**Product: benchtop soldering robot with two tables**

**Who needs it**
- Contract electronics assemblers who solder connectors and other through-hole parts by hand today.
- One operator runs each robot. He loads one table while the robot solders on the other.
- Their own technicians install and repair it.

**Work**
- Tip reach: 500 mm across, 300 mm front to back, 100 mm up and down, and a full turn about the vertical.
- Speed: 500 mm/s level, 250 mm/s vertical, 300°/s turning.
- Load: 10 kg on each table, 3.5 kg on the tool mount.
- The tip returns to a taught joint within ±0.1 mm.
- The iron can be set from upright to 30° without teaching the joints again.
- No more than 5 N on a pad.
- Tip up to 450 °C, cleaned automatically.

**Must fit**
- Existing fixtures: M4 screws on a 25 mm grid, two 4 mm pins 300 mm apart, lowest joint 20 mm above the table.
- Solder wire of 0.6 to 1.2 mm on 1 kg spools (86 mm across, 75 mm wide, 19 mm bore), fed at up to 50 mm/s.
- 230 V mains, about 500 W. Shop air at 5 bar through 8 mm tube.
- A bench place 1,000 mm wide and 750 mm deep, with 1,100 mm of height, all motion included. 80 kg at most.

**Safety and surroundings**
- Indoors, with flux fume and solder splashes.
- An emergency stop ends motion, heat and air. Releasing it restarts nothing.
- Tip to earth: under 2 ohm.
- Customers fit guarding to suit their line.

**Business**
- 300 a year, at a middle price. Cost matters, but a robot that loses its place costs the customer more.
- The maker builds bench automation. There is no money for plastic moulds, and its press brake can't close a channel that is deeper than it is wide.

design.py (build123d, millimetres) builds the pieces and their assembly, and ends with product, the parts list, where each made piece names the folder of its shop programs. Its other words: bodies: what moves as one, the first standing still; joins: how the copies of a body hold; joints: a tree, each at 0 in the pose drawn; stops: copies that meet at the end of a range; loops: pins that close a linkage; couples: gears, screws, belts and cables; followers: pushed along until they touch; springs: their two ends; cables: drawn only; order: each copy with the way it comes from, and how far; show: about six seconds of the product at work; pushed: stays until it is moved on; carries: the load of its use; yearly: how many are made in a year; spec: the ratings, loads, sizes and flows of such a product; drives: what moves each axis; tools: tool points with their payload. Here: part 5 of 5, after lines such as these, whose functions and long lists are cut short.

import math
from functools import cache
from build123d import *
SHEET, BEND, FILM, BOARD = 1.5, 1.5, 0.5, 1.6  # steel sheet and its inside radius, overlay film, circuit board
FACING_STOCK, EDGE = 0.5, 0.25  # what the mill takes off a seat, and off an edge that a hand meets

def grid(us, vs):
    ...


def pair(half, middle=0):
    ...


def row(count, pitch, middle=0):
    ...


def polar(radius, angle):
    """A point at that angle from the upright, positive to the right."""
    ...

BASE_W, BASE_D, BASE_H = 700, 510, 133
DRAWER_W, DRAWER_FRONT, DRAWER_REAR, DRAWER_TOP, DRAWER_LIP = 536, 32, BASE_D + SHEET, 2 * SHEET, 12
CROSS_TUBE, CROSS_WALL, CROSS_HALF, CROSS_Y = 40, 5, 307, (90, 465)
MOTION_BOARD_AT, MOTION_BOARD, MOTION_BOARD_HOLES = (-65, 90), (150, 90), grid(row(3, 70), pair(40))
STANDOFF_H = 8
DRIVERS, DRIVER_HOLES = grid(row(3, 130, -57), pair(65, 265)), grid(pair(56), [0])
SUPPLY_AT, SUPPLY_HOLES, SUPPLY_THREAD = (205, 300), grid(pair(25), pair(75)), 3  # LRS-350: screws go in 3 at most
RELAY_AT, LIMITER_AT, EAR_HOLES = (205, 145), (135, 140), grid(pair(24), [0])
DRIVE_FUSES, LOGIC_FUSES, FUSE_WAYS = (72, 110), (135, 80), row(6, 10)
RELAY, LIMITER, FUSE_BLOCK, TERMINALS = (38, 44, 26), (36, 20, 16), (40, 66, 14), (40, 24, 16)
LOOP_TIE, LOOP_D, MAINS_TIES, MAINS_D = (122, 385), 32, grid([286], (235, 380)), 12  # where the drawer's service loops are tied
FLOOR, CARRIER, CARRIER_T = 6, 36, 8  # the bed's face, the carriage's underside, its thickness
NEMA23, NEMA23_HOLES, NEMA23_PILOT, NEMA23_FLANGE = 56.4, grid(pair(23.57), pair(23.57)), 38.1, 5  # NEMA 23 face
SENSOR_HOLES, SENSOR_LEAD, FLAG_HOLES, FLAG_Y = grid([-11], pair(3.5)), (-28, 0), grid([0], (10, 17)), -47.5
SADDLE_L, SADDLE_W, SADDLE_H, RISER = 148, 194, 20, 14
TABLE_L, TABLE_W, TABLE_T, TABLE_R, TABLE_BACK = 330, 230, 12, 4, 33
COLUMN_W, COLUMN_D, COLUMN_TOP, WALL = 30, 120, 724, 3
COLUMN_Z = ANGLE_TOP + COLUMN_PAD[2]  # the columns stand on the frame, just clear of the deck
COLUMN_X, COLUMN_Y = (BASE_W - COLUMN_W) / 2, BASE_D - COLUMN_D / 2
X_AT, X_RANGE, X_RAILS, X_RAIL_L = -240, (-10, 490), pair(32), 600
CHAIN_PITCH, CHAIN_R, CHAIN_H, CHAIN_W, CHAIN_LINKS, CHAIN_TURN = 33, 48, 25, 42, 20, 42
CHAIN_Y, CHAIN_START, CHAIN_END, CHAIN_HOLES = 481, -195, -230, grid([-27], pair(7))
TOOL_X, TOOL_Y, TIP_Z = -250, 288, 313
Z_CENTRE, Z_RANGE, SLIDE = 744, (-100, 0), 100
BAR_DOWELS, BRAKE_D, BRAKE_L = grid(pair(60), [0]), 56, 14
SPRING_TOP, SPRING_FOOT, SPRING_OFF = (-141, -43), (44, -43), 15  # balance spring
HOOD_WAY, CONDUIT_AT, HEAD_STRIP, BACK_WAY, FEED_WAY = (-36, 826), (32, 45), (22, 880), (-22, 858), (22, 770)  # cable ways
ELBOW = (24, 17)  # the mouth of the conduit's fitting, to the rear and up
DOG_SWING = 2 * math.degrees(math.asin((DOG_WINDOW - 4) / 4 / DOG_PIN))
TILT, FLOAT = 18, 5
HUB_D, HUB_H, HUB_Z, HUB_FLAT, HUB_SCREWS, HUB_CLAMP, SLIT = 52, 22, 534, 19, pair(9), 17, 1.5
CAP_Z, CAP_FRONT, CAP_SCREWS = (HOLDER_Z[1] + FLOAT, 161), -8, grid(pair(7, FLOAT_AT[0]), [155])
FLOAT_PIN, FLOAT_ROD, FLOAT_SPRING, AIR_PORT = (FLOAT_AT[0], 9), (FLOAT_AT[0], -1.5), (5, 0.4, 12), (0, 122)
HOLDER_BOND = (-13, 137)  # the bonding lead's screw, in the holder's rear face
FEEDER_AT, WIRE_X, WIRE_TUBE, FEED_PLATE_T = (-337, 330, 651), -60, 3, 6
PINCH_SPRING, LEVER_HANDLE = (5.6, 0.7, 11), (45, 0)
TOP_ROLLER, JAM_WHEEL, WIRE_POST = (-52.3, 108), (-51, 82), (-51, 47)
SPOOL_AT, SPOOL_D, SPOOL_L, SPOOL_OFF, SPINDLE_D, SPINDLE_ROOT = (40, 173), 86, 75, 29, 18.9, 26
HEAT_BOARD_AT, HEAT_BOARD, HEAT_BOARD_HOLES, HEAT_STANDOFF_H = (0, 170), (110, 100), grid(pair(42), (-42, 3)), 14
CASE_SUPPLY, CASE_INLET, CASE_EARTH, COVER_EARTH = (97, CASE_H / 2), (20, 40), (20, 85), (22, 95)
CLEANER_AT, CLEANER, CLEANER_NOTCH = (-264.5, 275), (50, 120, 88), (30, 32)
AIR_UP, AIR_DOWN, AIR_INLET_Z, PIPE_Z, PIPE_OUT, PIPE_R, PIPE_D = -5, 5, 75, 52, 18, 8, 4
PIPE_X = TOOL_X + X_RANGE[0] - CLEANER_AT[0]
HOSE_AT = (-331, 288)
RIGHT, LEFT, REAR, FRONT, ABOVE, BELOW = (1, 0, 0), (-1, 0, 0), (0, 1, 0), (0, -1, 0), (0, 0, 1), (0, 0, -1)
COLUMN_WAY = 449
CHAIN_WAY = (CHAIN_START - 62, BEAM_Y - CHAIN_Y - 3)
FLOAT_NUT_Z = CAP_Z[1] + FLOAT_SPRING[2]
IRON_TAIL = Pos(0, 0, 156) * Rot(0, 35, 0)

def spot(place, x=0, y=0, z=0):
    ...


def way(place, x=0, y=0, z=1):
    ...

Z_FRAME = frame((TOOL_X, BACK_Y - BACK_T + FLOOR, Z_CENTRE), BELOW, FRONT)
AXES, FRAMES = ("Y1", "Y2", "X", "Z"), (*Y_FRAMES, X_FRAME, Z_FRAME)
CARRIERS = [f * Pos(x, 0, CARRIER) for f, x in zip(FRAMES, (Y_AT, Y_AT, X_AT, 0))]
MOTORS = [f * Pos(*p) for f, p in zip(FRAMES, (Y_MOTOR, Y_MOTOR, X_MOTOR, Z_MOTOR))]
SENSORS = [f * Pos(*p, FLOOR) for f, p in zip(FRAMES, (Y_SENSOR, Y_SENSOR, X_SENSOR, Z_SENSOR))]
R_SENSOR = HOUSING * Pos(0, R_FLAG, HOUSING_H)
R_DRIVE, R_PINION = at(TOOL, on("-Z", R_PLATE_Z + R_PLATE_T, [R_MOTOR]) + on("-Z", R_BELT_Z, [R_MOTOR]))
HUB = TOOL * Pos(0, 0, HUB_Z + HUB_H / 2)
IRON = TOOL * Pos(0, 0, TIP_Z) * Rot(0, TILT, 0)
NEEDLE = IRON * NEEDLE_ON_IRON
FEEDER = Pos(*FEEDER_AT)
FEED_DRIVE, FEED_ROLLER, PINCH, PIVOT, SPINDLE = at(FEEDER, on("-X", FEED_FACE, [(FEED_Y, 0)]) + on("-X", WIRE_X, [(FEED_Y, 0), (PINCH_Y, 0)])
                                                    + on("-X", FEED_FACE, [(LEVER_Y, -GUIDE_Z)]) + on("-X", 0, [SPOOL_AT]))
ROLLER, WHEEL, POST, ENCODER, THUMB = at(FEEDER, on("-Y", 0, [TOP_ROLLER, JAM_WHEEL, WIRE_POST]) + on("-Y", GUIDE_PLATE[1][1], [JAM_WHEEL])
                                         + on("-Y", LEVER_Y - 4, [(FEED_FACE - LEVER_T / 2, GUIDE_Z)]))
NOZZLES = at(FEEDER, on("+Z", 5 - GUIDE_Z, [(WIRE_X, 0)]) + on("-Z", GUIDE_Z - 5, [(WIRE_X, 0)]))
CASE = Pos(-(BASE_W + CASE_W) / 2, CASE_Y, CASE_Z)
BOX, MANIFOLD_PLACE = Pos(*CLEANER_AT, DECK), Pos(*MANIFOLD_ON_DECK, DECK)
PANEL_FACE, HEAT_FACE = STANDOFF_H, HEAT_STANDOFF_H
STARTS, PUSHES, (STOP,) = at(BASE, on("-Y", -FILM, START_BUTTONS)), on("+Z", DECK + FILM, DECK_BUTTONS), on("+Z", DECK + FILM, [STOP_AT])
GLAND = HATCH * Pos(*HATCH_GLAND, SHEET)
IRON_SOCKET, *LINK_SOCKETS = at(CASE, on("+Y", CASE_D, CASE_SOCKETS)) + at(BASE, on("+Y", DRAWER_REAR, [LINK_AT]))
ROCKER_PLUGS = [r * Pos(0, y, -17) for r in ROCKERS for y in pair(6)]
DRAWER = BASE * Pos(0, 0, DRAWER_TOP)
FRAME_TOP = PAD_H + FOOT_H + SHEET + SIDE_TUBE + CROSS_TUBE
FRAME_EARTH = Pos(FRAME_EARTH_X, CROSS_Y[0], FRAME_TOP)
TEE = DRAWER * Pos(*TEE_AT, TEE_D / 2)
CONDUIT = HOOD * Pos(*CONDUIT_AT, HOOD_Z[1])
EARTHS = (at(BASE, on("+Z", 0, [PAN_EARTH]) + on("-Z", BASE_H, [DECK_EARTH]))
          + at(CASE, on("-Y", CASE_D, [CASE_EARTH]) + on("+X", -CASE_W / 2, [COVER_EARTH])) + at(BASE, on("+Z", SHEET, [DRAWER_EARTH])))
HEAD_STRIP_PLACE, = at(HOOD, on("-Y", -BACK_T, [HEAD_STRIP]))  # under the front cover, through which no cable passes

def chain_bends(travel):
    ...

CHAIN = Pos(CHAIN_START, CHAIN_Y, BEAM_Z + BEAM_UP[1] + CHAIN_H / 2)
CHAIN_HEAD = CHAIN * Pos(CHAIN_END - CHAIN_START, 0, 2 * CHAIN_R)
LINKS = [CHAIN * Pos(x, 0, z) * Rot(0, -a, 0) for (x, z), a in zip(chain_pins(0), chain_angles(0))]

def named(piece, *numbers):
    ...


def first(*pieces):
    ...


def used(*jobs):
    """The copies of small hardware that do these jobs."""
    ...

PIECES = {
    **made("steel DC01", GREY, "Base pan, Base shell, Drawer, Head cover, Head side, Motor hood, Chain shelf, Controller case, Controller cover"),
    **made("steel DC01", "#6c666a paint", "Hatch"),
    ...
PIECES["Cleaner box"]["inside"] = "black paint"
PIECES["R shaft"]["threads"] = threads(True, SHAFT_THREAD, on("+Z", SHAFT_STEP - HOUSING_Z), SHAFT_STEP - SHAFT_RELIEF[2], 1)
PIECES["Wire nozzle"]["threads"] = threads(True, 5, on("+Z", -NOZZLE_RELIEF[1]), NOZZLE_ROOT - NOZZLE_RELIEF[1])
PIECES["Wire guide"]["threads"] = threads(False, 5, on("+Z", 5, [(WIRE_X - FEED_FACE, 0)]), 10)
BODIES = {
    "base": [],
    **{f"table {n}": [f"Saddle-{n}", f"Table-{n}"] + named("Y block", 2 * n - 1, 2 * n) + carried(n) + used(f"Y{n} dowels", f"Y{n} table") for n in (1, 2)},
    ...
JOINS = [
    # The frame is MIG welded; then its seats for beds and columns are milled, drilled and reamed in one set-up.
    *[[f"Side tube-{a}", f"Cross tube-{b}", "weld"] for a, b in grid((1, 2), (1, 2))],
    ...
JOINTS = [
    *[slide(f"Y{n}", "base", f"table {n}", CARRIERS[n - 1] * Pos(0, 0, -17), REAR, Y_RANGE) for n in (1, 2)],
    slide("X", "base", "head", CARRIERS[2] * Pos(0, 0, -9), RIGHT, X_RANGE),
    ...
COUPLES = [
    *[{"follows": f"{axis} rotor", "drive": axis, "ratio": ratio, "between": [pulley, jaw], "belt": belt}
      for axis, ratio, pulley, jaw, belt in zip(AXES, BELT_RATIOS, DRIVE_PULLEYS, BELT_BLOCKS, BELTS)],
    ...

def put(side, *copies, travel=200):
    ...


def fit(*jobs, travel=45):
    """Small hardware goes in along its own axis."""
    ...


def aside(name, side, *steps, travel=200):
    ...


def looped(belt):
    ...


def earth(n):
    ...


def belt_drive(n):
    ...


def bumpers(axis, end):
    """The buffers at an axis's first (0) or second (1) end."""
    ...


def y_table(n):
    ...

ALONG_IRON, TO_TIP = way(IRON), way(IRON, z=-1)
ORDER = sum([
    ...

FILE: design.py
    aside("shell", ABOVE, put(None, "Base shell"), fit("deck nuts", "rear nuts", "panel standoffs", "hose grommet"), earth(2),
          put(FRONT, "Panel overlay"), put((0, -1, 1), "Switch overlay"),
          aside("panel", REAR, put(None, "Panel board"), put(FRONT, "Readout", *named("Jog key", 1, 2, 3, 4, 5), *named("Mode key", 1, 2, 3, 4))), fit("panel board"),
          put(FRONT, "Pendant socket"), fit("pendant socket", "pendant nuts"), put(FRONT, "Mains switch", "Mains rocker"), put(REAR, *named("Rocker plug", 1, 2)),
          put(FRONT, "Start button-1", "Blue lens"), put(FRONT, "Start button-2", "Amber lens"), put(REAR, *named("Start button nut", 1, 2)),
          put(ABOVE, "Deck button-1", "Green lens"), put(ABOVE, "Deck button-2", "Orange lens"), put(ABOVE, "Stop switch", "Stop mushroom"),
          put(BELOW, "Stop switch nut", *named("Deck button nut", 1, 2)),
          aside("cleaner", ABOVE, put(None, "Manifold"), aside("box", RIGHT, put(None, "Cleaner box"), put(RIGHT, *named("Box stud", 1, 2), travel=38)),
                fit("cleaner box", "cleaner air"), put(FRONT, "Blow pipe"), put(ABOVE, "Air valve", "Air valve coil"), fit("valve")), fit("manifold")),
    put(ABOVE, "Dross tray"), y_table(1), y_table(2),
    aside("gantry", ABOVE, put(None, "Beam"), fit("X grommet", "beam dowels"), belt_drive(3), put(FRONT, *named("X rail", 1, 2)), fit("X rail"), put(LEFT, *named("X block", 1, 2, 3, 4)),
          aside("carriage", FRONT, put(None, "X carriage"), fit("arm dowels"), put(REAR, "Home flag-3"), fit("X flag")), fit("X blocks", "X belt block"),
          *[aside(f"post {n}", FRONT, put(None, f"Cover post-{n}"), put(side, *bumpers("X", n - 1))) for n, side in ((1, LEFT), (2, RIGHT))], fit("posts"),
          put(FRONT, "Beam cover"), fit("beam cover"),
          aside("hatch", REAR, put(None, "Hatch"), put(REAR, "Cable gland"), put(FRONT, "Gland nut")), fit("hatch"),
          put(LEFT, "Column-1"), put(RIGHT, "Column-2"), fit("beam", travel=60), fit("column plugs"),
          put(ABOVE, *named("Slot nut", 1, 2, 3, 4), travel=420), put(ABOVE, *named("Column cap", 1, 2))),
    fit("columns", travel=170), put(ABOVE, "Chain fixed end"), fit("chain start"),
    aside("pan", BELOW, put(None, "Base pan"), fit("rim nuts"), earth(1)), fit("pan"),
    aside("drawer", REAR, put(None, "Drawer"), fit("drawer nuts", "motion standoffs"), earth(5), put(FRONT, "Fan"), fit("fan", "fan nuts"),
          put(REAR, "Air regulator", "Main air valve", "Mains inlet", "Link socket-2"), put(FRONT, "Socket nut-3"), fit("regulator", "air grommet"),
          put(ABOVE, "Power supply", "Stop relay", "Inrush limiter", "Motion board", "Air tee", *named("Fuse block", 1, 2), *named("Stepper driver", 1, 2, 3, 4, 5, 6)),
          fit("supply washers", "supply", "electrics", "motion board", "air tee"), travel=BASE_D),
    fit("drawer"),
    put(FRONT, "Backplate"), fit("backplate", "bar dowels"), belt_drive(4), put(FRONT, "Rail bar"), put(FRONT, "Z rail"), fit("Z rail"),
    put(ABOVE, *named("Z block", 1, 2), travel=250),
    aside("Z stop", FRONT, put(None, "Stop block"), fit("upper stop")), fit("stop block", "upper post"),
    aside("slide", FRONT, put(None, "Z slide"), fit("housing dowels", "lower post"), put(REAR, "Home flag-4"), fit("Z flag")), fit("Z blocks", "Z belt block"),
    put(LEFT, "Balance spring"),
    aside("spindle", FRONT, put(None, "R housing"), fit("circlips", "dog pin"), put(BELOW, "R bearing inner-1", "R bearing outer-1"), put(BELOW, "R shaft"),
          put(ABOVE, "R bearing inner-2", "R bearing outer-2"), put(ABOVE, "Home sensor-5"), fit("R sensor"), put(ABOVE, "Wave spring"),
          put(ABOVE, "R spacer"), put(ABOVE, "R flag"), put(ABOVE, "Locknut"), put(ABOVE, "R pulley"), fit("R pulley")), fit("housing"),
    put(RIGHT, "R stop dog"), put(RIGHT, "Dog pivot screw"),
    aside("R drive", ABOVE, put(None, "R motor plate"), put(ABOVE, "Small motor", "Small rotor"), fit("R motor"), put(BELOW, "R pinion"), fit("R pinion")),
    looped("R belt-1"), fit("R plate", travel=120),
    aside("floor", BELOW, put(None, "Head floor"), fit("lower stop")), fit("head floor"),
    put(FRONT, "Terminal block"), fit("head terminals", "hood posts"),
    aside("hood", ABOVE, put(None, "Motor hood"), fit("hood nuts", "hood grommets", "hood trim"), put(ABOVE, "Conduit gland"), put(BELOW, "Conduit nut"),
          aside("shelf", REAR, put(None, "Chain shelf"), fit("shelf nuts")), fit("shelf")), fit("hood"),
    put(REAR, "Chain moving end"), fit("chain end"),
    [{"put": [f"Chain link-{n}"], "in_place": "opened"} for n in range(1, CHAIN_LINKS + 1)],  # a link's cheeks spring over the next one's pins
    aside("head cover", FRONT, put(None, "Head cover"), put(LEFT, "Head side")), fit("head cover"), put(RIGHT, "Conduit tie"),
    aside("iron", BELOW, put(None, "Tilt plate"), put(FRONT, "Float rail"), fit("float rail"), put(TO_TIP, "Float block"), put(FRONT, "Iron holder"), fit("holder"),
          put(FRONT, "Spring cap"), fit("spring cap"), put(ALONG_IRON, "Float stop screw"),
          put(FRONT, "Float sensor"), fit("float sensor"), put(ALONG_IRON, "Soldering iron"), fit("iron", "iron air", "iron bond"), put(TO_TIP, "Soldering tip"),
          put(TO_TIP, "Needle collar"),
          aside("needle", FRONT, put(None, "Needle block"), put(way(NEEDLE, z=-1), "Wire needle"), fit("needle"), put(FRONT, "Needle link"), fit("needle block")),
          fit("collar", "tilt studs"), aside("arc", FRONT, put(None, "Tool hub"), fit("hub key"), put(REAR, "Arc bracket"), fit("arc")), fit("tilt nuts"),
          put(ALONG_IRON, "Float rod"), put(ALONG_IRON, "Float spring"), put(ALONG_IRON, "Float nut"), travel=40),
    fit("hub"),
    aside("feeder", LEFT, put(None, "Feeder body"), put(RIGHT, "Small motor-2", "Small rotor-2"), fit("feed motor"), put(LEFT, "Feed roller"), fit("feed roller"),
          *[aside(f"guide {n}", LEFT, put(None, f"Wire guide-{n}"), put(way(place), f"Wire nozzle-{n}")) for n, place in enumerate(NOZZLES, 1)],
          fit("wire guides", "wire outlet"),
          aside("lever", LEFT, put(None, "Pinch roller"), put(LEFT, "Roller bearing inner-1", "Roller bearing outer-1"), put(RIGHT, "Short spacer"),
                put(RIGHT, "Pinch lever"), fit("pinch axle")), put(LEFT, "Lever pivot screw", "Lever handle"), put(FRONT, "Pinch spring"), put(FRONT, "Thumb screw"),
          put(RIGHT, "Feeder plate"),
          aside("guides", LEFT, put(None, "Guide plate"), put(REAR, "Jam encoder", "Jam encoder shaft"), put(FRONT, "Jam wheel"), fit("jam wheel"),
                put(FRONT, "Wire post", "Long spacer"),
                aside("roller", FRONT, put(None, "Guide roller"), put(FRONT, "Roller bearing inner-2", "Roller bearing outer-2")), fit("roller axle", "wire post")),
          fit("feeder body"), put(LEFT, "Spool spindle"), fit("spindle"), put(RIGHT, "Feeder spacer")),
    fit("feeder", travel=120), put(LEFT, "Felt washer"), put(LEFT, "Spool", "Solder winding"), put(LEFT, "Drag washer"), put(LEFT, "Drag spring"),
    put(LEFT, "Spool collar"), fit("spool collar"),
    aside("controller", LEFT, put(None, "Controller case"), fit("case nuts", "heater standoffs"), earth(3), put(FRONT, "Controller fascia"),
          aside("heater board", REAR, put(None, "Heater board"), put(FRONT, "Display", *named("Set key", 1, 2, 3)), travel=60), fit("heater board"),
          put(FRONT, "Mains switch-2", "Mains rocker-2"),
          put(REAR, "Mains inlet-2", "Iron socket", "Link socket"), put(FRONT, *named("Socket nut", 1, 2), travel=40)),
    fit("case washers", "case", travel=160), put(REAR, *named("Rocker plug", 3, 4), travel=40),
    aside("controller cover", LEFT, put(None, "Controller cover"), earth(4), put(RIGHT, "Power supply-2"), fit("case supply washers", "case supply"),
          put(BELOW, *named("Controller foot", 1, 2, 3, 4))),
    fit("case cover"), put(REAR, "Iron plug", *named("Link plug", 1, 2)),
], [])


def traverse(start, end, seconds):
    """A move along X, in steps short enough for the chain to roll."""
    count, steps = max(1, round(abs(end["X"] - start["X"]) / 2.5)), []
    for k in range(1, count + 1):
        pose = {axis: start[axis] + (end[axis] - start[axis]) * k / count for axis in end}
        links = {f"link {n}": round(b - a, 4) for n, (a, b) in enumerate(zip(chain_bends(0), chain_bends(pose["X"])), 1)}
        steps.append({"move": pose | links, "seconds": seconds / count, "steady": True})
    return steps


def solder(joint):
    """Down to a board in the user's fixture, 10 mm of wire, and up."""
    wire = {"feed": -72, "jam wheel": 68, "guide roller": -83, "spool": -14}
    return [{"move": {"Z": -98}, "seconds": 0.4}, {"move": {name: a * joint for name, a in wire.items()}, "seconds": 0.3},
            {"move": {"Z": -55}, "seconds": 0.25}]


CLEAN, JOINT_1 = {"X": X_RANGE[0], "Y1": 0, "Y2": 0, "R": -90}, {"X": 110, "Y1": 170, "Y2": 0, "R": 0}
JOINT_2, JOINT_3 = {"X": 175, "Y1": 90, "Y2": 0, "R": 100}, {"X": 420, "Y1": 0, "Y2": 200, "R": -45}
HOME = dict.fromkeys(CLEAN, 0)
SHOW = (traverse(HOME, CLEAN, 0.4) + [{"move": {"Z": Z_RANGE[0]}, "seconds": 0.45}, {"move": {"Z": 0}, "seconds": 0.45}]
        + traverse(CLEAN, JOINT_1, 0.6) + solder(1) + traverse(JOINT_1, JOINT_2, 0.45) + solder(2) + traverse(JOINT_2, JOINT_3, 0.8) + solder(3)
        + [{"move": {"Z": 0}, "seconds": 0.25}] + traverse(JOINT_3, HOME, 1))


# Leads go through grommets and glands with their contacts crimped on, and are then clicked into their plugs' housings.
def run(body, d, *corners):
    """Straight runs through these corners, which are rounded to suit the diameter."""
    points = [Vector(c) for c in corners]
    legs = [b - a for a, b in zip(points, points[1:])]
    room = [leg.length * (0.9 if k in (0, len(legs) - 1) else 0.48) for k, leg in enumerate(legs)]
    marks = [(points[0], legs[0])]
    for k, corner in enumerate(points[1:-1]):
        back = min(4 * d * math.tan(math.radians(legs[k].get_angle(legs[k + 1])) / 2) + 1, room[k], room[k + 1])
        marks += [(corner - legs[k].normalized() * back, legs[k]), (corner + legs[k + 1].normalized() * back, legs[k + 1])]
    return [[body, [round(v, 2) for v in p], [round(v, 4) for v in t.normalized()]] for p, t in marks + [(points[-1], legs[-1])]]


def hang(*stretches):
    """A free curve through points, given as (body, point, point, ...) for each body that carries some."""
    marks = [(body, Vector(p)) for body, *points in stretches for p in points]
    legs = [(b - a).normalized() for (_, a), (_, b) in zip(marks, marks[1:])]
    return [[body, [round(v, 2) for v in p], [round(v, 4) for v in (a + b).normalized()]] for (body, p), a, b in zip(marks, legs[:1] + legs, legs + legs[-1:])]


def cable(d, colour, *stretches):
    return {"d": d, "finish": f"{colour} {'rubber' if colour == 'black' else 'plastic'}", "through": sum(stretches, [])}


def lead(d, colour, body, *corners):
    return cable(d, colour, run(body, d, *corners))


def plug(driver, x, out=0, up=0):
    """A point at, or before, a driver's plugs: signal at x = -26, supply at 12, motor at 32."""
    return spot(DRAWER * Pos(*DRIVERS[driver]) * Rot(0, 0, 180 * (driver % 2)), x, 37 + out, 18 + up)


def from_driver(driver):
    """A motor's lead, from its plug up out of the drawer."""
    return plug(driver, 32), plug(driver, 32, 22), plug(driver, 32, 22, 38)


def to_driver(driver, x, gap, y, height):
    """Through the gap between two drivers, and along the aisle to a plug."""
    aisle, lane = plug(driver, x, 18 + 4 * (driver // 2)), gap + 4 * (driver - 2.5)
    return (lane, y, height), (lane, aisle[1], height), aisle, plug(driver, x)


def service_loop(lane, *start):
    """From the drawer, round a free bight that lets it come right out, and through the tie under the right Y bed."""
    a, up = polar(2.9 * math.sqrt(lane + 0.5), 137.5 * lane)
    free, low, tied, high = 10, 88 + up, LOOP_TIE[0] - a, FRAME_TOP - FACING_STOCK - 4 - LOOP_D / 2 + up
    side = free + math.copysign(max(abs(start[-1][0] - free), 55), start[-1][0] - free)
    return *start, (side, 190 + a, low), (free + a, 190 + a, low), (free + a, 425 - a, low), (tied, 425 - a, high), (tied, 340 - a, high)


def to_the_left(lane, *start):
    """On from the service loop, over its free leg."""
    *loop, (x, y, z) = service_loop(lane, *start)
    return *loop, (x, y - 30, z), (60, y - 30, 114), (-30, y - 30, 114)


def to_the_front(lane, end, *start):
    """On from the service loop, and forward under the deck as far as y = end."""
    *loop, (x, y, z) = service_loop(lane, *start)
    side = 236 + 3.6 * (lane % 9)
    return *loop, (x, y - 30, z), (side, y - 30, z), (side, 230, 134), (side, end, 134)


def mains_loop(lane):
    """The same for mains and earth, apart from the rest: tied along the right side tube, and on under the front cross tube."""
    a, up = polar(3, 120 * lane)
    tied, high = MAINS_TIES[0][0] - a, FRAME_TOP - CROSS_TUBE + 4 + MAINS_D / 2 + up
    return (240 + a, 425 - a, 76 + up), (tied, 425 - a, high), (tied, 200, high), (250 - a, 165, high), (250 - a, 122, 70 + up)


def up_the_column(lane, height):
    """From under the deck, up the right column and into the beam's hollow."""
    x, y = RISER_LANES[lane]
    z = COLUMN_Z + COLUMN_WAY + 5 + x - COLUMN_X
    return (x, 340, height), (x, y, height), (x, y, z), (250, y, z)


RISER_LANES = [(x, y) for y in (457, 451.8, 446.6) for x in (336, 329.5)] + [(333, 462.5), (337, 463)]
CHAIN_LANES = [(y, z) for z in (3, -3) for y in row(3, 8)] + [(-4, 0)]

def through_the_chain(lane, d, before, after):
    """From the beam's hollow, round the drag chain and into the motor hood."""
    y, z = CHAIN_LANES[lane]
    side, low, high, turn = CHAIN_Y + 2 + y, CHAIN.position.Z + z, CHAIN_HEAD.position.Z - z, TOOL_X + HOOD_WAY[0] - y
    rise = CHAIN_WAY[0] - 13 + z
    return (run("base", d, *before, (CHAIN_START - 10, side, 694 - z), (rise, side, 694 - z), (rise, side, low), (CHAIN_START - 17, side, low))
            + [[f"link {n}", spot(link, CHAIN_PITCH / 2, y + 2, z), way(link, 1, 0, 0)] for n, link in enumerate(LINKS, 1)]
            + run("head", d, (-246, side, high), (turn, side, high), (turn, 436, high), *after))


def to_head(lane, d, colour, start, after, *more):
    riser = up_the_column(lane, 104 + 2 * lane)
    return cable(d, colour, through_the_chain(lane, d, (*service_loop(lane, *start), *riser, (-100, *riser[-1][1:])), after), *more)


CONDUIT_PATH = (spot(CONDUIT, 0, *ELBOW), (-218, 458, 886), (-219, 494, 879), (-212, 522, 894), (-204, 504, 914), (-190, 452, 908), (-181, 402, 892), (-180, 374, 866),
                (-179, 363, 832), (-179, 346, 777), (-178, 323, 690), (-178, 308, 650), (-178, 294, 616), (-178, 279, 580))
INTO_CONDUIT = ((-258, 430, 854), spot(CONDUIT, z=-15), spot(CONDUIT, z=-6))


def conduit(across, out):
    """A lane through the elbow and the conduit."""
    middle = hang(("head", spot(CONDUIT, z=3), spot(CONDUIT, 0, 4, 13), spot(CONDUIT, 0, 14, ELBOW[1]), *CONDUIT_PATH))
    return ("head", *[Vector(p) + (across, 0, 0) + Vector(along).cross(Vector(RIGHT)) * out for _, p, along in middle])


WIRING_Z = 69  # the drawer's own wiring stays under the Y motors


def terminal(x):
    return spot(DRAWER, SUPPLY_AT[0] + x, 200, 16), (SUPPLY_AT[0] + x, 200, WIRING_Z)


def on_unit(place, size, x, y):
    return spot(DRAWER, place[0] + x, place[1] + y, size[2]), (place[0] + x, place[1] + y, WIRING_Z)


def on_relay(x, y):
    return on_unit(RELAY_AT, RELAY, x, y)


def on_fuse(fuses, number):
    return on_unit(fuses, FUSE_BLOCK, -14, FUSE_WAYS[number])


def on_board(x, y):
    return on_unit(MOTION_BOARD_AT, (*MOTION_BOARD, STANDOFF_H - SHEET + BOARD), x, y)


def off_board(x, y):
    """From a socket of the motion board, out from under the front cross tube."""
    return *on_board(x, y), (MOTION_BOARD_AT[0] + x, 150, WIRING_Z)


def on_tag(stud, angle):
    return spot(EARTHS[stud], *polar(4.7, angle), SHEET + 1.3)


def in_case(*corners):
    return [spot(CASE, *c) for c in corners]


def on_case_supply(along, x, z=31.5):
    return in_case(*[(u, CASE_SUPPLY[0] + along, z) for u in (-51, x)])


def on_heater_board(x, z):
    return in_case(*[(HEAT_BOARD_AT[0] + x, y, HEAT_BOARD_AT[1] + z) for y in (55, HEAT_FACE + BOARD)])


def at_strip(x, y):
    return spot(HEAD_STRIP_PLACE, x, y, 38), spot(HEAD_STRIP_PLACE, x, y, TERMINALS[2])


def through_backplate(x, z):
    """From the motor hood to the front."""
    return [(TOOL_X + BACK_WAY[0] + x, y, BACK_WAY[1] + z) for y in (408, 337)]


def strip_to_conduit(d, way_out, lane):
    return run("head", d, *at_strip(*way_out)[::-1], *through_backplate(*lane)[::-1], *INTO_CONDUIT)


# Sockets on the boards
DRIVER_SOCKETS, POWER_SOCKET = grid((-56, -42, -28, -14, 14, 28), [37]), (52, 37)
SENSOR_SOCKETS, HEAD_SOCKET, VALVE_SOCKET = grid((-62, -50, -38), [26]), (-15, 26), (22, 26)
PANEL_SOCKET, PENDANT_SOCKET, BUTTON_SOCKETS = (-54, -38), (-40, -38), grid((-26, -15, 15, 26, 37), [-38])
RELAY_SOCKET, BRAKE_SOCKET, LINK_SOCKET, MAIN_AIR_SOCKET = (54, -38), (35, 26), (54, -29), (-66, 0)
PANEL_PLUG, HEAT_POWER, HEAT_IRON, HEAT_LINK = (45, 19), (-20, -40), (15.5, -40), (42, 42)
CABLES = [
    # Mains: from the inlet to the switch's lower plug, and from its upper plug to the supply
    lead(5, "black", "base", (225, 471.5, 57), (225, 445, 57), (204, 422, 68), (204, 220, 68), (240, 220, 76), *mains_loop(0), (250, 57, 72),
         *[spot(ROCKER_PLUGS[0], z=z) for z in (-40, -21)]),
    lead(5, "black", "base", terminal(38)[0], (243, 200, 76), *mains_loop(1), (247, 56, 66), (247, 56, 104), *[spot(ROCKER_PLUGS[1], z=z) for z in (-40, -21)]),
    # Earth: from the inlet to the drawer's stud; from there to the supply and the frame; from the frame to shell and pan
    lead(2.5, "green", "base", (240, 471.5, 50), (240, 450, 50), on_tag(4, -45)),
    lead(2.5, "green", "base", on_tag(4, 180), (245, 418, 44), (232, 416, WIRING_Z), *terminal(19)[::-1]),
    lead(2.5, "green", "base", on_tag(4, 125), (256, 418, 44), (256, 416, 67), (256, 215, 67), (236, 215, 74), *mains_loop(2), (256, 62, 68), (256, 62, 128),
         (266, 80, 128), spot(FRAME_EARTH, *polar(4.7, -120), 1.3)),
    lead(2.5, "green", "base", spot(FRAME_EARTH, *polar(4.7, 180), 1.3), (282, 60, 134), (285, 28, 150), on_tag(1, -90)),
    lead(2.5, "green", "base", spot(FRAME_EARTH, *polar(4.7, 140), 1.3), (286, 66, 126), (276, 24, 112), (274, 20, 50), on_tag(0, -90)),
    # 24 V for the drives: supply, stop relay, inrush limiter, a fuse for each driver
    lead(3.2, "red", "base", *terminal(-19), *on_relay(-14, 11)[::-1]),
    lead(3.2, "red", "base", *on_relay(-14, -11), *on_unit(LIMITER_AT, LIMITER, 9, -5)[::-1]),
    lead(3.2, "red", "base", *on_unit(LIMITER_AT, LIMITER, -9, -5), *on_unit(DRIVE_FUSES, FUSE_BLOCK, 14, 15)[::-1]),
    lead(3.2, "black", "base", *terminal(0), *on_unit(DRIVE_FUSES, FUSE_BLOCK, 14, 27)[::-1]),
    *[lead(4, "red", "base", *on_fuse(DRIVE_FUSES, k), *to_driver(k, 12, 8, DRIVE_FUSES[1] + y, 62)) for k, y in enumerate(FUSE_WAYS)],
    # 24 V for the logic: a fuse each for motion board, stop circuit and fan
    *[lead(3.2, colour, "base", *terminal(x), *on_unit(LOGIC_FUSES, FUSE_BLOCK, 14, y)[::-1]) for colour, x, y in (("red", -38, 27), ("black", -9.5, 15))],
    lead(4, "red", "base", *on_fuse(LOGIC_FUSES, 0), (20, 65, WIRING_Z), *on_board(*POWER_SOCKET)[::-1]),
    lead(3, "red", "base", *on_fuse(LOGIC_FUSES, 2), *on_relay(-7, -11)[::-1]),
    *[lead(1.6, colour, "base", *on_unit(LOGIC_FUSES, FUSE_BLOCK, s - 14, FUSE_WAYS[5]), (136 + s, 165, 60), (136 + s, 380, 50), (20 + s, 440, 50), (20 + s, 475, 73),
           (15 + s, BASE_D - 15, 73)) for colour, s in (("red", -1), ("black", 1))],
    # Stop circuit: the stop button and the orange reset button in the coil's path, and the relay's contacts to the motion board
    lead(3, "yellow", "base", *to_the_front(12, 185, *on_relay(7, 11)), (275, 158, 112), (304, 158, 112), spot(STOP, -3, 3, -28)),
    lead(3, "yellow", "base", *to_the_front(13, 150, *on_relay(14, 11)), (275, 122, 112), (304, 120, 112), spot(PUSHES[1], -3, 5, -28)),
    lead(3, "grey", "base", *on_relay(7, -11), (175, 42, WIRING_Z), (30, 42, WIRING_Z), *on_board(*RELAY_SOCKET)[::-1]),
    # Buttons, panel and pendant socket
    lead(3, "grey", "base", *to_the_front(14, 180, *off_board(*BUTTON_SOCKETS[3])), (280, 152, 112), (310, 152, 112), spot(STOP, 3, -3, -28)),
    lead(3, "grey", "base", *to_the_front(15, 155, *off_board(*BUTTON_SOCKETS[4])), (280, 126, 108), (310, 122, 108), spot(PUSHES[1], 3, 5, -28)),
    lead(3, "grey", "base", *to_the_front(16, 60, *off_board(*BUTTON_SOCKETS[2])), (280, 56, 116), (307, 60, 116), spot(PUSHES[0], 0, -3, -28)),
    *[lead(3, "grey", "base", *to_the_front(lane, 44, *off_board(*socket)), spot(place, z=-44), spot(place, z=-28))
      for lane, socket, place in zip((19, 20), BUTTON_SOCKETS, STARTS)],
    lead(3.5, "grey", "base", *to_the_front(17, 60, *off_board(*PANEL_SOCKET)), (249, 34, 130), (249, PANEL_FACE + BOARD, 130)),
    lead(3.5, "grey", "base", *to_the_front(18, 38, *off_board(*PENDANT_SOCKET)), (157, 32, 67), (157, 9.5, 67)),
    # Step and direction
    *[lead(3, "grey", "base", *on_board(*socket), *to_driver(k, -26, -122, 152, 58)) for k, socket in enumerate(DRIVER_SOCKETS)],
    # Link to the temperature controller: in the drawer, between the two plugs, and in the controller
    lead(3, "grey", "base", *on_board(*LINK_SOCKET), (8, 150, 66), (8, 385, 66), spot(LINK_SOCKETS[1], z=-55), spot(LINK_SOCKETS[1], z=-12)),
    lead(5, "black", "base", *[spot(LINK_SOCKETS[1], z=z) for z in (36, 88)], (-405, 600, 60), *[spot(LINK_SOCKETS[0], z=z) for z in (57, 36)]),
    lead(3, "grey", "base", spot(LINK_SOCKETS[0], z=-12), spot(LINK_SOCKETS[0], z=-45), *on_heater_board(*HEAT_LINK)),
    # Motors and home sensors of Y1, Y2 and X
    lead(5, "black", "base", *to_the_left(7, *from_driver(1)), spot(MOTORS[0], 100, 0, -20), spot(MOTORS[0], 55, 0, -51.5), spot(MOTORS[0], NEMA23 / 2 + 4, 0, -51.5)),
    lead(5, "black", "base", *service_loop(8, *from_driver(5)), spot(MOTORS[1], 75, 0, -51.5), spot(MOTORS[1], NEMA23 / 2 + 4, 0, -51.5)),
    *[lead(2.5, "grey", "base", *route(lane, *off_board(*socket)), spot(sensor, SENSOR_LEAD[0], 0, -30), spot(sensor, SENSOR_LEAD[0], 0, 10), spot(sensor, -3.5, 4.6, 10))
      for route, lane, socket, sensor in zip((to_the_left, service_loop), (10, 21), SENSOR_SOCKETS, SENSORS)],
    lead(5, "black", "base", *service_loop(5, *from_driver(3)), *up_the_column(5, 114), spot(MOTORS[2], 90, 0, -51.5), spot(MOTORS[2], NEMA23 / 2 + 4, 0, -51.5)),
    lead(2.5, "grey", "base", *service_loop(11, *off_board(*SENSOR_SOCKETS[2])), *up_the_column(7, 101),
         spot(SENSORS[2], 20, 3, -22), spot(SENSORS[2], SENSOR_LEAD[0], 0, -22), spot(SENSORS[2], SENSOR_LEAD[0], 0, 10), spot(SENSORS[2], -3.5, -4.6, 10)),
    # Through the chain: Z motor and brake, R and feed motors, the head's sensors, cooling air, and the heater with its thermocouple and earth
    to_head(0, 5, "black", from_driver(0), ((-268, 432.5, 762), (-226, 432.5, 762), spot(MOTORS[3], NEMA23 / 2 + 4, 0, -51.5))),
    to_head(6, 3, "red", off_board(*BRAKE_SOCKET), ((-272, 440, 772), (-226, 446, 772), spot(MOTORS[3], BRAKE_D / 2, 0, -65))),
    to_head(1, 4, "black", from_driver(2), ((-276, 410, 858), (-276, 362, 858)),
            hang(("head", (-276, 356, 858), (-266, 330, 852)), ("slide", (-228, 305, 815), (-228, 275, 815), (-262, 280, 865), spot(R_DRIVE, z=-62), spot(R_DRIVE, z=-42)))),
    to_head(2, 4, "black", from_driver(4), ((-280, 440, 770), (-292, 407, 770), (-320, 407, 770), (-320, 355, 770), spot(FEED_DRIVE, z=-70), spot(FEED_DRIVE, z=-47))),
    to_head(3, 5, "grey", off_board(*HEAD_SOCKET), (*through_backplate(0, 4), *at_strip(0, 6))),
    to_head(4, 4, "white", (spot(TEE, 0, -7), spot(TEE, 0, -40), (-150, 372, 80)), INTO_CONDUIT,
            hang(conduit(-2.5, 3), ("head", (-158, 268, 511), (-126, 262, 464), (-118, 258, 421)),
                 ("iron", (-128, 250, 392), (-148, 238, 390), (-180, 226, 410), *[spot(IRON, 0, y, AIR_PORT[1]) for y in (-52, -32, -22)]))),
    cable(5, "black", through_the_chain(5, 5, (spot(IRON_SOCKET, z=36), spot(IRON_SOCKET, z=62), spot(GLAND, z=55), spot(GLAND, z=-30), (-160, 470, 665)), INTO_CONDUIT),
          hang(conduit(3, 2.5), ("head", (-152, 261, 542), (-93, 236, 511)),
               ("iron", (-76, 285, 488), (-122, 320, 495), spot(IRON * IRON_TAIL, z=62), spot(IRON * IRON_TAIL, z=44)))),
    cable(20, "black", hang(("head", *CONDUIT_PATH))),  # the conduit round all that goes to the iron
    # Sensors on the head: Z home, R home, wire jam, iron float
    lead(2.5, "grey", "head", *at_strip(15, -6)[::-1], (-200, 340, 850), (-198, 366, 825), (-198, 366, 745), spot(SENSORS[3], -3.5, 4.6, 9)),
    cable(2.5, "grey", run("head", 2.5, *at_strip(5, -6)[::-1]),
          hang(("head", (-226, 326, 876), (-262, 296, 884)), ("slide", (-296, 280, 850), (-296, 272, 790), (-292, 300, 752), (-274, 325.6, 750), spot(R_SENSOR, -3.5, 4.6, 8)))),
    lead(2.5, "black", "head", *at_strip(-15, -6)[::-1], *through_backplate(4, 0)[::-1], (-280, 407, 786), (-330, 407, 786), (-388, 388, 745), spot(ENCODER, z=-16)),
    cable(3.5, "black", strip_to_conduit(3.5, (-5, -6), (0, -4)),
          hang(conduit(-3.5, -1.5), ("head", (-168, 268, 534), (-140, 262, 492), (-129, 260, 440)),
               ("spindle", (-134, 258, 406), (-152, 256, 400), (-174, 254, 418), (-198, 256, 450), spot(IRON, -19, -12, 160)))),
    # Bracket and iron holder ride on greased balls, so two thin leads bond them to the head cable's screen against static; their tags are left off
    cable(2, "grey", strip_to_conduit(2, (-15, 6), (3.5, 3.5)),
          hang(conduit(0.5, -3.5), ("head", (-163, 277, 535), (-146, 280, 485), (-141, 286, 447)),
               ("spindle", (-157, 294, 424), (-183, 308, 415), (-210, 328, 428), *[spot(IRON, CAP_SCREWS[1][0], y, CAP_SCREWS[1][1]) for y in (44, 34)]))),
    cable(2, "black", strip_to_conduit(2, (-10, 6), (3.5, -3.5)),
          hang(conduit(3.5, -3), ("head", (-161, 273, 535), (-142, 276, 481), (-142, 282, 437)),
               ("iron", (-150, 290, 404), (-174, 308, 388), (-214, 332, 406), *[spot(IRON, HOLDER_BOND[0], y, HOLDER_BOND[1]) for y in (34, 16.6)]))),
    # Air from the regulator through the main air valve, whose leads share the tube's grommet, to the tee and on to the cleaner, and its valve's leads
    lead(4, "white", "base", *[(x, DRAWER_REAR + 22, 104) for x in (-196, -171)]),
    lead(4, "white", "base", *[(-150, DRAWER_REAR + 22, z) for z in (88, 60)], (-150, 490, 60), spot(TEE, 0, 38), spot(TEE, 0, 7)),
    *[lead(1.4, "black", "base", (s - 150, 521, 92), (s - 150, 521, 62.6), (s - 150, 494 - s, 62.6), (s - 255, 494 - s, 62.6), (s - 255, 90 + s, 62.6),
           (-131, 90 + s, 62.6), on_board(MAIN_AIR_SOCKET[0], MAIN_AIR_SOCKET[1] + s)[0]) for s in pair(0.75)],
    cable(4, "black", run("base", 4, *to_the_left(9, spot(TEE, -7), spot(TEE, -45), (-200, 385, 80)), (-260, 300, 112), (*HOSE_AT, 120), (*HOSE_AT, 166)),
          hang(("base", (-334, 288, 176), (-354, 288, 205), (-346, 287.5, 233), (-336, 287.5, 238), (-325, 287.5, 238)))),
    *[lead(1.4, "black", "base", *to_the_left(lane, *off_board(VALVE_SOCKET[0] + 1.6 * s, VALVE_SOCKET[1])), (-328.4, 288 + s, 112), (-328.4, 288 + s, 180),
           (-324, 304 + s, 200), (-303 + s, 304, 280), (-303 + 2 * s, 293.5, 280)) for lane, s in zip((22, 23), pair(0.75))],
    # Temperature controller: mains; earth to the case, the tip, the supply and the cover; a link from earth to 0 V, for the thermocouple; 24 V; the iron's socket
    lead(5, "black", "base", *in_case((20, 120, 40), (20, 90, 40)), *[spot(ROCKER_PLUGS[2], z=z) for z in (-42, -21)]),
    lead(5, "black", "base", *[spot(ROCKER_PLUGS[3], z=z) for z in (-21, -42)], *in_case((-20, 90, 50)), *on_case_supply(28.5, -20)[::-1]),
    lead(2.5, "green", "base", spot(IRON_SOCKET, 4, 0, -12), spot(IRON_SOCKET, 4, 0, -30), *in_case((34, 135, 105)), on_tag(2, 45)),
    lead(2.5, "green", "base", *in_case((35, 120, 48), (35, 105, 48), (35, 105, 75)), on_tag(2, 125)),
    lead(2.5, "green", "base", on_tag(2, -125), *in_case((-20, 130, 70)), *on_case_supply(19, -28)[::-1]),
    lead(2.5, "green", "base", on_tag(2, -25), *in_case((0, 130, 105), (10, 70, 100), (-30, 28, 100), (-50, 22, 106)), on_tag(3, -90)),
    lead(2.5, "black", "base", *on_case_supply(19, -28, 28), *on_case_supply(0, -28, 28)[::-1]),
    lead(4, "red", "base", *on_case_supply(-28.5, -10), *on_heater_board(*HEAT_POWER)),
    lead(5, "black", "base", spot(IRON_SOCKET, -1, 0, -12), spot(IRON_SOCKET, -1, 0, -50), *on_heater_board(*HEAT_IRON)),
    # Solder wire, woven right of the guide roller and left of the jam wheel so that it presses on both; then its PTFE tube
    lead(0.8, "grey", "head", spot(ROLLER, 7, SPOOL_AT[1] - TOP_ROLLER[1], 0.4), spot(ROLLER, *polar(7.3, 107)), spot(WHEEL, *polar(8.9, -73)),
         spot(FEEDER, WIRE_X, 0, WIRE_POST[1]), spot(FEEDER, WIRE_X, 0, -42)) | {"finish": "zinc steel"},
    cable(WIRE_TUBE, "white", hang(("head", *[spot(FEEDER, WIRE_X, 0, z) for z in (-38, -47, -54)], (-368, 314, 577), (-315, 280, 565), (-268, 252, 561), (-215, 232, 563)),
                             ("iron", (-180, 228, 556), (-191, 243, 532), (-218, 246, 498), (-246, 250, 448), (-270, 268, 408), spot(NEEDLE, z=74), spot(NEEDLE, z=58)))),
]

product = {
    "name": "Benchtop twin-table soldering robot",
    "yearly": 300,
    "pieces": PIECES,
    "bodies": BODIES,
    "joins": JOINS,
    "joints": JOINTS,
    "stops": [{"joint": "float", "at": 0, "between": first("Float stop screw", "Spring cap")},
              {"joint": "float", "at": FLOAT, "between": first("Iron holder", "Spring cap")},
              {"joint": "pinch lever", "at": 0, "between": first("Pinch roller", "Feed roller")},
              *[{"joint": "R stop", "at": angle, "between": first("R stop dog") + used("dog pin")} for angle in (0, round(2 * DOG_SWING, 1))]],
    "followers": [{"joint": "R stop", "between": first("R stop dog", "R flag"), "pushed": True}],
    "loops": [{"between": [f"link {CHAIN_LINKS}", "head"], "at": spot(CHAIN_HEAD), "axis": REAR}],
    "couples": COUPLES,
    "springs": [
        {"copy": "Balance spring-1", "from": ["head", spot(Z_FRAME, SPRING_TOP[0] + 3, SPRING_TOP[1], FLOOR + SPRING_OFF)],
         "to": ["slide", spot(Z_FRAME, SPRING_FOOT[0] - 3, SPRING_FOOT[1], FLOOR + SPRING_OFF)]},
        {"copy": "Float spring-1", "from": ["spindle", spot(IRON, *FLOAT_ROD, CAP_Z[1])], "to": ["iron", spot(IRON, *FLOAT_ROD, FLOAT_NUT_Z)]},
        {"copy": "Pinch spring-1", "from": ["head", spot(THUMB, z=PINCH_SPRING[2])], "to": ["pinch lever", spot(THUMB)]}],
    # Peak is the holding torque through the pulley's pitch radius or the belt's ratio; rated is 60 % of it.
    "drives": [*[{"joint": axis, "by": [f"Axis motor-{n}", f"Axis rotor-{n}"], "rated": 75, "peak": 125, "speed": 500} for n, axis in enumerate(AXES[:3], 1)],
               {"joint": "Z", "by": first("Brake motor", "Brake rotor"), "rated": 110, "peak": 185, "speed": 250, "brake": True},
               {"joint": "R", "by": first("Small motor", "Small rotor"), "rated": 0.75, "peak": 1.25, "speed": 300},
               {"joint": "feed", "by": ["Small motor-2", "Small rotor-2"], "rated": 0.25, "peak": 0.42, "speed": 360}],
    # The hub is the tool flange, and carries the bracket with the iron. The soldering tip lies on the same axis, 221 below its face.
    "tools": [{"on": "Tool hub-1", "at": spot(HUB, z=-HUB_H / 2), "payload_kg": 3.5},
              *[{"on": f"Table-{n}", "at": spot(CARRIERS[n - 1], -TABLE_BACK, 0, SADDLE_H + TABLE_T), "payload_kg": 10} for n in (1, 2)]],
    "carries": [{"on": [f"Table-{n}"], "newtons": 100} for n in (1, 2)],
    # 230 V, 4 A fuse: inlet with filter > two-pole rocker > supply (24 V 14.6 A). Earth: inlet > drawer's stud > supply, and frame > shell and pan.
    #   Beds and gantry are bonded to the frame by their screws and dowels, on seats and threads that are left bare.
    # 24 V logic: supply > fuse block > motion board (2 A), stop circuit (1 A), fan (1 A). 5 V, 0.5 A, from the motion board: panel board, sensors, jam encoder.
    # 24 V drives, 10 A, in 2.5 mm2: supply > stop relay (20 A) > inrush limiter (16 A at most) > fuse block (4 A each) > six DM542 (4.2 A).
    # Stop: the button's first contact breaks the relay's coil. The relay holds itself in, so only the orange button brings it back. Its third contact feeds
    #   the Z brake, both air valves and the heater's permit; the motion board reads its NC contact, and won't start if that hasn't closed.
    #   The button's second contact disables the six drivers and shuts the brake by a transistor of its own.
    # Y1, Y2, X, Z motors (2.8 A) and R, feed motors (1.5 A): a DM542 and a four-core cable each; Z, R and feed go up the column and through the chain.
    # Z brake, 0.3 A: transistor output, and a lead through the chain. Without current it holds 200 N; weight and balance spring differ by 47 N at most.
    # Y1, Y2, X home sensors: a lead each to the motion board. Z and R home, jam encoder, float sensor: the head's terminal block and one eight-core cable.
    # Start buttons, deck buttons, panel board, pendant socket (RS232), air valve (transistor output): a lead each to the motion board.
    # The main air valve has no transistor: it is open only while the relay's third contact is closed.
    # Air, 5 bar: regulator > main air valve > tee > valve and blow pipe; and through the chain and a 0.5 mm orifice into the iron's handle.
    # Heater 24 V, 6.3 A: the controller's own inlet > rocker > supply > heater board's MOSFET > socket > one cable with thermocouple and earth > iron.
    #   The socket's earth pin is wired straight to the case's stud, so the tip has under 1 ohm to earth.
    # Link, four cores, through optocouplers: the heater runs only with the robot's permit, and the robot solders only while the heater reports ready.
    "cables": CABLES,
    "order": ORDER,
    "show": SHOW,
    "spec": {"grams": 65000, "volts": 230, "watts": 500, "hot": {"Soldering tip-1": 450},
             "flows": [{"of": "air", "bar": 5, "in": spot(MANIFOLD_PLACE, AIR_DOWN, 0, CLEANER[2] - 2), "out": spot(BOX, PIPE_X, WALL - 1, PIPE_Z), "bore": 1.5}]},
}
